We need a holder that clamps round-shank cutters in CNC routers with automatic tool changers. Joinery and plastics shops keep a rack of them loaded, and they already own ER32 collets (ISO 15488), so it has to take those. Ship it ready for a 12 mm shank, usable over that collet's full 1 mm range. With other collets it must take shanks up to 20 mm, 40 mm deep. Once loosened, the cutter has to come free without hammering.

It goes into an ISO30 spindle without drive keys: 7:24 taper, 31.75 mm at the gauge line, 47.8 mm long. The magazine fork wants the ISO 7388-1 flange: 50 mm across, from 3.2 to 19.1 mm in front of the gauge line, with a 60 degree V groove centred at 11.1 mm. The spindle's gripper takes a 12 mm ball on an 8 mm neck. Its 45 degree pulling face starts 16.8 mm behind the taper, the ball ends at 24 mm, and the pull is 3 to 6 kN. The ball gets dented long before the rest wears out, and some buyers have another gripper, so they must be able to change that end themselves. At the bench they hold the thing with a 46 mm spanner and tighten to 136 N·m at most, the usual ER32 limit.

It runs at up to 30,000 rpm, balanced to G2.5. The spindle gives 9 kW at 12,000 rpm, and the cut pushes sideways with up to 1 kN at the holder's front face. Keep runout at the collet's seat under 0.01 mm, the front face within 60 mm of the gauge line, and the mass under 0.8 kg without a cutter. Wood dust gets everywhere. We'd make 5,000 a year. We're a turning and grinding shop: once steel is hardened, we can grind it but not drill, mill, slit or thread it.

The designer's answer:

**1. What the holder has to carry**

- Pull: 3 to 6 kN. The low end decides grip in the taper, the high end decides strength.
- Drive torque: 9,000 W / 1,257 rad/s = 7 N·m, with no keys to carry it.
- Side force: 1 kN at the front face.
- Clamping: 136 N·m. With friction of 0.15, the thread and the 30 degree seat take about 8.1 N·m per kN of thrust, which gives 17 kN. Oiled, at 0.12, it is 21 kN. This is the largest axial force in the holder.
- Speed: G2.5 at 30,000 rpm allows 2.5 / 3,142 mm × 710 g = 0.57 g·mm. A 50 mm rim runs at 79 m/s, a hoop stress of only about 48 N/mm² in a steel ring.

**2. One solid body, with a screwed-in pull stud**

Taper, flange and collet socket are one piece, so the two faces that set runout can be ground true to each other. Turning the ball end on the same piece would save a joint, but a dented ball would then scrap the holder. I make it a separate stud on the standard M12 seat with a 13 mm pilot.

**3. How far the nose stands out**

The flange ends 19.1 mm in front of the gauge line. The nut is 25.5 mm long and needs 5.4 mm of room behind it, so the front face comes to 50 mm. Going to the permitted 60 mm would add about 90 g of 40 mm nose (π/4 × (40² − 10.2²) × 10 mm of steel). That reaches the 0.8 kg limit and lengthens the side force's lever by a fifth. A 40 mm version would drive this nut into the flange.

**4. Room for the collet to close**

Closing the bore by 1 mm moves the collet 0.5 / tan 8° = 3.6 mm into the socket. The nut also follows the shrinking nose cone by 0.5 / tan 30° = 0.9 mm, so it travels 4.4 mm. That leaves 1.0 mm at the flange and 1.0 mm between the nose and the nut's inner lip, so the shank always stops the travel. The socket is 35.6 mm deep and the closed collet reaches 30.9 mm. Behind it, a 22 mm pocket clears a 20 mm shank.

**5. Getting a wedged collet out**

An 8 degree cone stays stuck when the nut is loosened, so the nut has to pull the collet out.

- A centred lip that the 33 mm collet head could snap past, bored 32.85 mm, would reach only 0.08 mm behind it.
- The same bore set 1.3 mm off centre reaches 1.4 mm on one side, and still 0.9 mm with the collet fully closed. The collet is hooked in at a tilt and pressed straight.
- On loosening, the lip meets the head after 0.2 turn on a 12 mm shank and 0.8 turn on an 11 mm one.

The off-centre bore alone would cause about 13 g·mm of unbalance. The recess in front of it is therefore set 0.98 mm off centre the other way. Both cuts remove about 1,700 mm⁴ of moment, so they cancel.

**6. A round, slotted nut**

A hexagon is simpler to hold, but its corners beat the air at 30,000 rpm. A nut with a ball race would give more thrust for the same torque, but it would fill with dust. I use a plain 50 mm round nut with six slots for the common ER32 spanner. If one slot takes the whole 136 N·m, it sees 5.7 kN on about 15 mm², or 380 N/mm². The nut is 42CrMo4 at 45 HRC, which yields at about 1,200 N/mm². The thrust turns the corners of the recess and the thread relief, so both have 0.5 mm root radii.

**7. A taper that holds without keys**

A band 0.25 mm deep, from 20.5 to 28.5 mm behind the gauge line, makes the taper bear at both ends. The flange stays 3.2 mm in front of the gauge line, so the taper is the only axial stop.

- Torque at 3 kN of pull: 3,000 / (0.144 + 0.148) × 0.15 × 12.4 mm = 19 N·m, against 7 N·m.
- Side force: the two bearing zones react with about 3.2 and 2.2 kN. On this slope that pushes the holder out with 0.8 kN, well under 3 kN. The 2.2 kN left still holds 14 N·m.
- Bending at the 31.2 mm undercut behind the flange: 48.8 N·m / 2,245 mm³ = 22 N/mm². The 0.5 mm root about trebles that, and it reverses at every turn, but 20MnCr5 endures over 300 N/mm² of such bending.

**8. The stud's weak places**

The 8 mm neck carries 6,000 / 50.3 = 119 N/mm². Its blends raise that to something under 200, which a 16MnCr5 core, yielding at about 600, bears at every tool change. Tightened to 25 N·m, the M12 thread clamps with about 11 kN, so a 6 kN pull doesn't open the seat. The seat's 32 mm² then carries about 340 N/mm², which hardened faces take. Even with the whole pull added to the clamp force, the 9.5 mm thread relief carries 17,000 / 70.9 = 240 N/mm² in tension, or about 280 with the twist of tightening, still under half the core's yield. I stop at 25 N·m because the taper's wall round the pilot is only 2.4 mm, and more torque would swell the small end.

**9. Hard faces, soft threads**

Taper and socket wear at every change, so they need about 58 HRC. Through-hardening would make the threads brittle, and we can't cut them afterwards. The body is 20MnCr5 and the stud 16MnCr5, both case-hardened with the threads stopped off. The body's case is 0.85 mm deep after grinding. The threads are finished before hardening, so the 6g/6H play has to absorb the distortion of the quench.

**Making the pieces at 5,000 a year**

- **Body:** turned from bar in two chuckings, threaded, flats milled 46 mm across, case-hardened, then taper, flange, pilot and socket ground. This asks for a wheel undercut behind the flange and a thread relief on the nose.
- **Nut:** turned from bar, with seat and thread in one chucking. Lip and slots are milled and the recess is turned off centre. It is then hardened, its cone ground, balanced and blackened.
- **Pull stud:** turned from bar in two chuckings, flats milled, case-hardened, pilot and seat ground, blackened.
- **Collet:** bought, ER32 12-11 to ISO 15488 form B. Slitting a hardened collet is beyond our grinders.

**Order of assembly**

1. Wash and demagnetise the pieces.
2. Hold the body by its flats and screw in the stud to 25 N·m with medium threadlocker, which a spanner can still undo.
3. Hook the collet under the nut's lip and press it straight.
4. Oil the nose thread and screw nut and collet onto it.
5. Check runout on a ground pin and check the balance, then take the pin out and pack with the nut finger-tight.

**Check against the brief**

- ISO30 taper, fork flange and gripper sizes: met, except that the two spanner flats trim the rear side of the fork groove where they cross it. They can stay: where 7 mm gauge rollers touch, at a radius of 24.4 mm, the gap is 2 × √(24.4² − 23²) = 16.3 mm, and a standard ISO 7388-1 flange has 16.1 mm drive slots there. It has to be tested whether the fork holds with the flats at its fingers, and the spanner at 136 N·m.
- Collet range: met. Nothing bottoms at 12 or 11 mm, and 11.2 mm of full thread is engaged at the worse end.
- Shanks of 20 mm, 40 mm deep: met, 47 mm with the collet closed.
- Front face within 60 mm: met, 50 mm.
- Mass under 0.8 kg: met, 0.71 kg.
- Pull, drive torque and side force: met by the sums above. Grip on a 12 mm shank is about 17 kN / tan 16.5° × 0.15 × 6 mm = 52 N·m.
- 136 N·m on the nut: to be tested. I estimate 740 N/mm² at the recess root with an oiled thread.
- Cutter free without hammering: the lip always engages; the release force is to be tested.
- Changeable ball end: the stud changes with a spanner on 14 mm flats, but the holder must then be balanced again. For a shop that can't do that, the need is not met yet.
- Runout under 0.01 mm: to be tested; the drawing will ask for 0.005 mm.
- G2.5 at 30,000 rpm: to be tested as delivered; an unlucky stud change can miss it, as shown below.

**Weak spots**

- The stud's 0.02 mm pilot play can put its 37 g off centre by 0.01 mm. That is 0.37 of the 0.57 g·mm allowed, so a changed stud calls for a new balance check. If the new one sits on the other side of the play, the balance shifts by 0.74 g·mm, which is too much. The instructions therefore call for balancing the holder again, with the new stud in, before it runs. A shop without a balancing machine has to send it out, which the brief doesn't allow for. This stays open: either the pilot play must shrink until its shift and the delivered unbalance together stay under 0.57 g·mm, or the buyer must be asked whether sending it out will do.
- The balancing spot in the fork groove has to be drilled soft. It removes about 0.5 g·mm, which final balancing must take out with the rest. The steel is hard by then, so that means grinding; the place for it isn't in the model yet and must be fixed before release.
- The soft threads depend on the heat treater's stop-off, so we check the hardness of the threads on body and stud in the first batch. A brittle stud thread could break and let a spinning cutter go, so we check every later batch too, before any of it is assembled.
- Nothing seals out dust. Taper, socket and shank must be wiped and the collet's slits brushed at each cutter change.

design.py (build123d, millimetres) builds the pieces and their assembly, and ends with product, the parts list, where each made piece names the folder of its shop programs. Its other words: bodies: what moves as one, the first standing still; joins: how the copies of a body hold; joints: a tree, each at 0 in the pose drawn; stops: copies that meet at the end of a range; order: each copy with the way it comes from, and how far; show: about six seconds of the product at work; stands: false if it is held, hung or bolted down; mounted: what a wall, door or bench holds; comes_out: pulls right out; spins: how it spins; part_of: the larger machine; yearly: how many are made in a year; spec: the ratings, loads, sizes and flows of such a product.

FILE: design.py
"""ISO30 ER32 collet chuck holder for a CNC router: body, pull stud, clamping nut and spring collet."""
from math import radians, tan

from build123d import *


EDGE = 0.4  # chamfer on outside edges
RELIEF_R = 1  # root radius of the outside thread reliefs
DRILL_POINT = 140  # carbide drills

# Body: z = 0 at the gauge line, +z toward the stud
GAUGE_D, TAPER_L, TAPER = 31.75, 47.8, 7 / 24  # ISO30 spindle taper, ISO 7388-1
BAND_FROM, BAND_TO, BAND_DEPTH = 20.5, 28.5, 0.25  # relief, so that the taper bears at both ends
UNDERCUT_D, UNDERCUT_W, UNDERCUT_R = 31.2, 2, 0.5  # run-out for the grinding wheel
RAMP = 0.3  # length of the ramps into band and undercut
FLANGE_D, FLANGE_FLATS = 50, 46
FLANGE_BACK, FORK_Z, FLANGE_FRONT = -3.2, -11.1, -19.1  # tool-changer flange and the middle of its groove, ISO 7388-1
FORK_D, FORK_W, FORK_WALL, FORK_ANGLE = 44.3, 3.75, 0.25, 60  # parallel root of the V groove; 59.3 over 7 mm rollers, ISO 7388-1
FORK_EDGE = 0.2  # depth of the 30 degree chamfers at its mouth
UNDERCUT_Z = FLANGE_BACK + UNDERCUT_W
SPOT_D, SPOT_DEPTH = 3.4, 0.75  # balancing spot in the groove, to the drill's tip
NOSE_D, NOSE_PITCH, NOSE_THREAD_L = 40, 1.5, 16  # ER32 thread M40 x 1.5, 6g in the nut's 6H, ISO 15488
NOSE_RELIEF_D, NOSE_CHAMFER = 37.7, 1.1
SOCKET_D, SOCKET_ANGLE, MOUTH_CHAMFER = 32, 8, 0.3  # ER32 socket, ISO 15488
POCKET_D, POCKET_DEPTH = 22, 42  # room for the cutter's shank, to the drill's tip
STUD_D, STUD_PITCH, CORE_D, TAP_DEPTH = 12, 1.75, 10.2, 30  # stud thread M12, tapped 5 pitches past the stud
PILOT_D, PILOT_DEPTH, PILOT_CHAMFER = 13, 6, 0.2  # SK30 stud seat

# Pull stud: z = 0 where it seats on the body
STUD_OUT, HEAD_D, HEAD_Z, NECK_D = 24, 12, 19.3, 8  # ball head for the ISO30 router gripper; not the SK30 knob
HEAD_R, UNDER_HEAD_R, NECK_R = 1, 2, 3  # blends at the 45 degree pulling face and cone
PULL_Z = 16.8  # where the pulling face leaves the neck
COLLAR_D, COLLAR_H, STUD_FLATS = 17, 4.4, 14
SEAT_D, SEAT_H = 15, 0.5
CENTRE_D, CENTRE_SINK, CENTRE_ANGLE = 2.5, 3, 60
CENTRE_DEPTH = 6
STUD_IN, PILOT_L, PILOT_PLAY, TIP_CHAMFER = 21, 4, 0.02, 1.2
PILOT_RELIEF_D, PILOT_RELIEF_W = 12.4, 1.2
STUD_RELIEF_D, STUD_RELIEF_W = 9.5, 3.5

# Collet ER32, ISO 15488 form B, bought: z = 0 at its front face
COLLET_L, COLLET_BORE, COLLET_D = 40, 12, 33
CONE_L, CONE_ANGLE = 5.5, 30
GROOVE_D, GROOVE_W = 29.2, 3.6
GROOVE_BACK = CONE_L + GROOVE_W
COLLET_OUT = CONE_L + 7.2  # stands out of the socket when open
SLITS, SLIT_W, WEB = 8, 0.8, 3  # slits from each end, and the web that each leaves at the other

# Nut ER32: z = 0 at its front face, flush with the collet
NUT_D, NUT_L, NUT_FACE_D, NUT_BEVEL = 50, 25.5, 38, 4.7
STEP_D, STEP_L, STEP_RAMP = 49.2, 2.5, 0.8
SLOTS, SLOT_W, SLOT_L, SLOT_DEPTH, SLOT_CHAMFER, SLOT_R = 6, 6.5, 17, 2.5, 0.5, 0.5  # for the ER32 slotted-nut spanner
OPENING_D = 27.5
LIP_OFFSET, LIP_Z, LIP_T = 1.3, 5.8, 1.5  # off-centre extractor lip
SNAP, LEAD_IN, LEAD_OUT = 0.15, 0.8, 0.2  # the tilted collet's head springs past it by SNAP, on these chamfers
LIP_D, LIP_BACK = COLLET_D - SNAP, LIP_Z + LIP_T
RECESS_D, RECESS_W, RECESS_OFFSET = 38.5, 1.5, 0.98  # off centre the other way, which balances the lip
NUT_RELIEF_D, NUT_RELIEF_W, NUT_MOUTH_D = 40.5, 3, 41
ROOT_R = 0.5  # root radius of recess and thread relief, which carry the clamping thrust

# Assembly
# On an open collet the nut stands 5.4 off the flange; 4.4 of that closes the bore by 1
GAUGE_LENGTH = 50
NOSE_Z = COLLET_OUT - GAUGE_LENGTH
NOSE_RELIEF_W = FLANGE_FRONT - NOSE_Z - NOSE_THREAD_L
NUT_ANGLE, STUD_ANGLE = 35, 20  # where their threads bring them to rest
NUT_TURNS = 9  # from the seated collet until the nut is off its thread


def slope(angle):
    return tan(radians(angle))


def taper_r(z):
    return (GAUGE_D - TAPER * z) / 2


def socket_r(depth):
    """Radius of the socket, and of the collet's long cone, at a depth behind the mouth."""
    return SOCKET_D / 2 - depth * slope(SOCKET_ANGLE)


def cone_z(d):
    """Where the collet's nose cone, and its seat in the nut, have diameter d."""
    return CONE_L - (COLLET_D - d) / 2 / slope(CONE_ANGLE)


def fork_side(rim):
    """One side of the V groove as (r, half width), from the radius rim down to the floor."""
    edge, knee = FLANGE_D / 2 - FORK_EDGE, FORK_D / 2 + FORK_WALL
    half = FORK_W / 2 + (edge - knee) * slope(FORK_ANGLE / 2)
    return (rim, half + (rim - edge) / slope(30)), (edge, half), (knee, FORK_W / 2), (FORK_D / 2, FORK_W / 2)


SOCKET_DEPTH = (SOCKET_D - POCKET_D) / 2 / slope(SOCKET_ANGLE)
COLLET_FACE_D = COLLET_D - 2 * CONE_L * slope(CONE_ANGLE)


def drilled(d, depth):
    """The room that a drill leaves, from z = 0 down to its tip."""
    with BuildPart() as hole:
        with BuildSketch(Plane.XZ):
            Polygon((0, 0), (0, -depth), (d / 2, d / 2 / slope(DRILL_POINT / 2) - depth), (d / 2, 0), align=None)
        revolve(axis=Axis.Z)
    return hole.part


def barrel(d, z, length):
    """Corners of the half section of a cylinder that starts at z."""
    return (0, z), (d / 2, z), (d / 2, z + length), (0, z + length)


def relief(d, shoulder, width, radius):
    """Half section of a round-cornered groove down to diameter d, under a shoulder."""
    with BuildSketch() as groove:
        with Locations((d, shoulder - width / 2)):
            RectangleRounded(d, width, radius)
    return groove.sketch


def corners(sketch, *places):
    """The sketch's corners nearest to these (r, z)."""
    return [sketch.vertices().sort_by_distance((r, z, 0))[0] for r, z in places]


def make_body():
    rim = FLANGE_D / 2
    with BuildPart() as body:
        with BuildSketch(Plane.XZ) as section:
            Polygon((CORE_D / 2, NOSE_Z), (NOSE_D / 2, NOSE_Z), (NOSE_D / 2, FLANGE_FRONT), (rim, FLANGE_FRONT),
                    (rim, FLANGE_BACK), (UNDERCUT_D / 2, FLANGE_BACK), (UNDERCUT_D / 2, UNDERCUT_Z - RAMP),
                    (taper_r(UNDERCUT_Z), UNDERCUT_Z), (taper_r(TAPER_L), TAPER_L), (CORE_D / 2, TAPER_L), align=None)
            # Relief band, fork groove and thread relief
            low, high = BAND_FROM + RAMP, BAND_TO - RAMP
            Polygon((taper_r(low) - BAND_DEPTH, low), (taper_r(BAND_FROM), BAND_FROM), (taper_r(BAND_TO), BAND_TO),
                    (taper_r(high) - BAND_DEPTH, high), align=None, mode=Mode.SUBTRACT)
            Polygon(*[(r, FORK_Z + side * half) for side in (1, -1) for r, half in fork_side(rim)[::side]],
                    align=None, mode=Mode.SUBTRACT)
            add(relief(NOSE_RELIEF_D, FLANGE_FRONT, NOSE_RELIEF_W, RELIEF_R), mode=Mode.SUBTRACT)
            # Collet socket, stud thread and pilot bore
            Polygon((0, NOSE_Z), (SOCKET_D / 2, NOSE_Z), (POCKET_D / 2, NOSE_Z + SOCKET_DEPTH), (0, NOSE_Z + SOCKET_DEPTH),
                    align=None, mode=Mode.SUBTRACT)
            Polygon(*barrel(STUD_D, TAPER_L - TAP_DEPTH, TAP_DEPTH), align=None, mode=Mode.SUBTRACT)
            Polygon(*barrel(PILOT_D, TAPER_L - PILOT_DEPTH, PILOT_DEPTH), align=None, mode=Mode.SUBTRACT)
            chamfer(corners(section, (rim, FLANGE_FRONT), (rim, FLANGE_BACK), (taper_r(TAPER_L), TAPER_L)), EDGE)
            chamfer(corners(section, (SOCKET_D / 2, NOSE_Z), (STUD_D / 2, TAPER_L - PILOT_DEPTH)), MOUTH_CHAMFER)
            chamfer(corners(section, (PILOT_D / 2, TAPER_L)), PILOT_CHAMFER)
            chamfer(corners(section, (NOSE_D / 2, NOSE_Z)), NOSE_CHAMFER)
            fillet(corners(section, (UNDERCUT_D / 2, FLANGE_BACK)), UNDERCUT_R)
        revolve(axis=Axis.Z)
        with Locations(Plane((0, 0, NOSE_Z), z_dir=(0, 0, -1))):
            add(drilled(POCKET_D, POCKET_DEPTH), mode=Mode.SUBTRACT)
        # Spanner flats on the rear rim, with their edges broken
        flat = FLANGE_FLATS / 2
        with BuildSketch(Plane.XZ):
            Polygon((flat, FORK_Z), (rim, FORK_Z), (rim, FLANGE_BACK), (flat - EDGE, FLANGE_BACK), (flat, FLANGE_BACK - EDGE), align=None)
            mirror(about=Plane.YZ)
        extrude(amount=rim, both=True, mode=Mode.SUBTRACT)
        # Balancing spot
        with Locations(Plane((0, FORK_D / 2, FORK_Z), z_dir=(0, 1, 0))):
            add(drilled(SPOT_D, SPOT_DEPTH), mode=Mode.SUBTRACT)
    return body.part


def stud_section():
    """Half section of the pull stud."""
    neck, collar, ball = NECK_D / 2, COLLAR_D / 2, HEAD_D / 2
    neck_z = COLLAR_H + collar - neck
    with BuildSketch() as section:
        # Ball head with its pulling face, neck, cone and collar
        with Locations((0, HEAD_Z)):
            Circle(ball)
        Polygon((0, PULL_Z), (neck, PULL_Z), (neck + ball, PULL_Z + ball), (neck + ball, STUD_OUT), (0, STUD_OUT),
                align=None, mode=Mode.INTERSECT)
        Polygon((0, SEAT_H), (collar, SEAT_H), (collar, COLLAR_H), (neck, neck_z), (neck, PULL_Z), (0, PULL_Z), align=None)
        # Seat, pilot and thread, with their reliefs
        Polygon(*barrel(SEAT_D, 0, SEAT_H), align=None)
        Polygon(*barrel(PILOT_D - PILOT_PLAY, -PILOT_L, PILOT_L), align=None)
        Polygon(*barrel(STUD_D, -STUD_IN, STUD_IN), align=None)
        add(relief(PILOT_RELIEF_D, 0, PILOT_RELIEF_W, UNDERCUT_R), mode=Mode.SUBTRACT)
        add(relief(STUD_RELIEF_D, -PILOT_L, STUD_RELIEF_W, RELIEF_R), mode=Mode.SUBTRACT)
        fillet(corners(section, (ball, PULL_Z + ball - neck)), HEAD_R)
        fillet(corners(section, (neck, PULL_Z)), UNDER_HEAD_R)
        fillet(corners(section, (neck, neck_z)), NECK_R)
        chamfer(corners(section, (collar, SEAT_H)), EDGE)
        chamfer(corners(section, (STUD_D / 2, -STUD_IN)), TIP_CHAMFER)
    return section.sketch


def make_pull_stud():
    with BuildPart() as stud:
        with BuildSketch(Plane.XZ):
            add(stud_section())
        revolve(axis=Axis.Z)
        # Spanner flats on the collar
        Box(STUD_FLATS, 2 * COLLAR_D, 2 * (STUD_OUT + STUD_IN), mode=Mode.INTERSECT)
        # Centre hole in the head
        with Locations((0, 0, STUD_OUT)):
            add(drilled(CENTRE_D, CENTRE_DEPTH), mode=Mode.SUBTRACT)
            CounterSinkHole(CENTRE_D / 2, CENTRE_SINK / 2, CENTRE_D, CENTRE_ANGLE)
    return stud.part


def spanner_slot():
    """The room of one round-ended slot with its chamfered edge, on +x."""
    with BuildPart() as slot:
        with BuildSketch(Plane.YZ.offset(NUT_D / 2 - SLOT_CHAMFER)) as outline:
            SlotOverall(2 * SLOT_L, SLOT_W, rotation=90)
        extrude(amount=SLOT_CHAMFER - SLOT_DEPTH)
        fillet(slot.faces().sort_by(Axis.X)[0].edges(), SLOT_R)
        extrude(outline.sketch, amount=SLOT_DEPTH, taper=-45)
    return slot.part


def lip_bore():
    """The room inside the extractor lip, with its two chamfers."""
    r = LIP_D / 2
    with BuildPart() as bore:
        with BuildSketch(Plane.XZ):
            Polygon((0, LIP_Z - LEAD_OUT), (r + 2 * LEAD_OUT, LIP_Z - LEAD_OUT), (r, LIP_Z + LEAD_OUT), (r, LIP_BACK - LEAD_IN),
                    (r + LEAD_IN, LIP_BACK), (0, LIP_BACK), align=None)
        revolve(axis=Axis.Z)
    return bore.part


def head_recess():
    """The room for the collet's head, with its two root radii."""
    with BuildPart() as recess:
        Cylinder(RECESS_D / 2, RECESS_W)
        fillet(recess.edges().filter_by(GeomType.CIRCLE), ROOT_R)
    return recess.part


def make_nut():
    rim, step, step_z = NUT_D / 2, STEP_D / 2, NUT_L - STEP_L
    with BuildPart() as nut:
        with BuildSketch(Plane.XZ) as section:
            Polygon((OPENING_D / 2, 0), (NUT_FACE_D / 2, 0), (rim, NUT_BEVEL), (rim, step_z - STEP_RAMP), (step, step_z),
                    (step, NUT_L), (OPENING_D / 2, NUT_L), align=None)
            # Seat for the collet's nose, thread relief and thread
            Polygon((0, 0), (COLLET_FACE_D / 2, 0), (COLLET_D / 2, CONE_L), (0, CONE_L), align=None, mode=Mode.SUBTRACT)
            with Locations((0, LIP_BACK + NUT_RELIEF_W / 2)):
                RectangleRounded(NUT_RELIEF_D, NUT_RELIEF_W, ROOT_R, mode=Mode.SUBTRACT)
            Polygon(*barrel(NOSE_D, LIP_BACK + ROOT_R, NUT_L), align=None, mode=Mode.SUBTRACT)
            chamfer(corners(section, (step, NUT_L)), EDGE)
            chamfer(corners(section, (NOSE_D / 2, NUT_L)), (NUT_MOUTH_D - NOSE_D) / 2)
            chamfer(corners(section, (OPENING_D / 2, 0)), MOUTH_CHAMFER)
        revolve(axis=Axis.Z)
        # Extractor lip, and the recess for the collet's head in front of it
        with Locations((LIP_OFFSET, 0)):
            add(lip_bore(), mode=Mode.SUBTRACT)
        with Locations((-RECESS_OFFSET, 0, LIP_Z - RECESS_W / 2)):
            add(head_recess(), mode=Mode.SUBTRACT)
        with PolarLocations(0, SLOTS):
            add(spanner_slot(), mode=Mode.SUBTRACT)
    return nut.part


def make_collet():
    bore, groove, head = COLLET_BORE / 2, GROOVE_D / 2, COLLET_D / 2
    tail = socket_r(COLLET_L - COLLET_OUT)
    with BuildPart() as collet:
        with BuildSketch(Plane.XZ) as section:
            Polygon((bore, 0), (COLLET_FACE_D / 2, 0), (head, CONE_L), (groove, CONE_L),
                    (groove, GROOVE_BACK), (socket_r(GROOVE_BACK - COLLET_OUT), GROOVE_BACK), (tail, COLLET_L),
                    (bore, COLLET_L), align=None)
            chamfer(corners(section, (bore, 0), (tail, COLLET_L)), EDGE)
        revolve(axis=Axis.Z)
        # Pairs of opposite slits, from each end in turn
        with Locations([Location((0, 0, COLLET_L / 2 + (WEB if k % 2 else -WEB)), 180 / SLITS * k) for k in range(SLITS)]):
            Box(2 * COLLET_D, SLIT_W, COLLET_L, mode=Mode.SUBTRACT)
    return collet.part


AXIS_Z = FLANGE_D / 2
LYING = Plane((0, 0, AXIS_Z), x_dir=(0, 0, -1), z_dir=(0, -1, 0)).location

if __name__ == "__main__":
    assembly = Compound(children=[
        LYING * make_body(),  # Body-1
        LYING * Location((0, 0, TAPER_L), STUD_ANGLE) * make_pull_stud(),  # Pull stud-1
        LYING * Location((0, 0, -GAUGE_LENGTH), NUT_ANGLE) * make_nut(),  # Nut-1
        LYING * Location((0, 0, -GAUGE_LENGTH)) * make_collet(),  # Collet-1
    ])


def thread(male, d, pitch, z0, z1):
    return {"male": male, "d": d, "pitch": pitch, "from": [0, 0, z0], "to": [0, 0, z1]}


product = {
    "name": "ISO30 ER32 collet chuck holder",
    "yearly": 5000,
    "part_of": "CNC router with automatic tool changer",
    "pieces": {
        "Body": {"folder": "body", "material": "case-hardening steel 20MnCr5", "finish": "ground steel",
                 "threads": [thread(True, NOSE_D, NOSE_PITCH, NOSE_Z, NOSE_Z + NOSE_THREAD_L),
                             thread(False, STUD_D, STUD_PITCH, TAPER_L - PILOT_DEPTH, TAPER_L - TAP_DEPTH)]},
        "Pull stud": {"folder": "pull_stud", "material": "case-hardening steel 16MnCr5", "finish": "blackened steel",
                      "threads": [thread(True, STUD_D, STUD_PITCH, -STUD_IN, -PILOT_L - STUD_RELIEF_W)]},
        "Nut": {"folder": "nut", "material": "alloy steel 42CrMo4", "finish": "blackened steel",
                "threads": [thread(False, NOSE_D, NOSE_PITCH, NUT_L, LIP_BACK + NUT_RELIEF_W)]},
        "Collet": {"bought": "ER32 collet 12-11, ISO 15488 form B", "material": "spring steel", "finish": "ground steel"},
    },
    # The collet is free to turn in the nut, and stands still once it is seated
    "bodies": {"holder": ["Body-1", "Pull stud-1"], "nut": ["Nut-1", "Collet-1"]},
    "joins": [["Collet-1", "Nut-1", "snap"],
              ["Pull stud-1", "Body-1", "glue"]],  # medium threadlocker on the M12 thread, which a spanner undoes
    # A 12 shank stops the nut at 0; on an 11 shank the collet springs shut and the nut runs on to -1060
    "joints": [{"name": "loosen", "type": "screw", "on": "holder", "moves": "nut", "at": [0, 0, AXIS_Z], "axis": [0, 1, 0],
                "pitch": NOSE_PITCH, "range": [0, 360 * NUT_TURNS], "comes_out": True}],
    "stops": [{"joint": "loosen", "at": 0, "between": ["Collet-1", "Body-1"]}],
    "order": [
        {"put": ["Body-1"]},
        {"put": ["Pull stud-1"], "from": [0, -1, 0], "travel": STUD_IN + 5},  # screwed in to 25 N m
        # The collet is hooked under the lip at a tilt, then pressed straight
        {"group": "nut and collet", "steps": [{"put": ["Nut-1"]}, {"put": ["Collet-1"], "from": [0, -1, 0], "travel": NUT_L + 5}]},
        {"put": ["@nut and collet"], "from": [0, 1, 0], "travel": COLLET_L},  # screwed on finger-tight
    ],
    "show": [{"move": {"loosen": 1800}, "seconds": 2}, {"move": {"loosen": 0}, "seconds": 2},
             {"move": {"spin": 1080}, "seconds": 2, "steady": True}],
    "spins": {"axis": [0, 1, 0], "at": [0, 0, AXIS_Z]},  # the router's spindle turns it by the taper
    "stands": False,
    "mounted": ["Body-1"],  # held by the spindle or the magazine's fork
    "spec": {"mates": [["Body-1", "ISO30 holder"], ["Body-1", "ER32 chuck"], ["Nut-1", "ER32 nut"], ["Collet-1", "ER32 collet"],
                       ["Body-1", "SK30 stud seat"], ["Pull stud-1", "ISO30 router ball stud"]],
             "size": [FLANGE_D, GAUGE_LENGTH + TAPER_L + STUD_OUT, FLANGE_D], "grams": 710,
             # Drawbar pull, side force of the cut, and spanner torque
             "loads": [{"on": "Pull stud-1", "newtons": 6000, "way": [0, -1, 0], "at": [0, -TAPER_L - HEAD_Z, AXIS_Z]},
                       {"on": "Collet-1", "newtons": 1000, "way": [1, 0, 0], "at": [0, GAUGE_LENGTH, AXIS_Z]},
                       {"joint": "loosen", "newton_metres": 136}]},
}
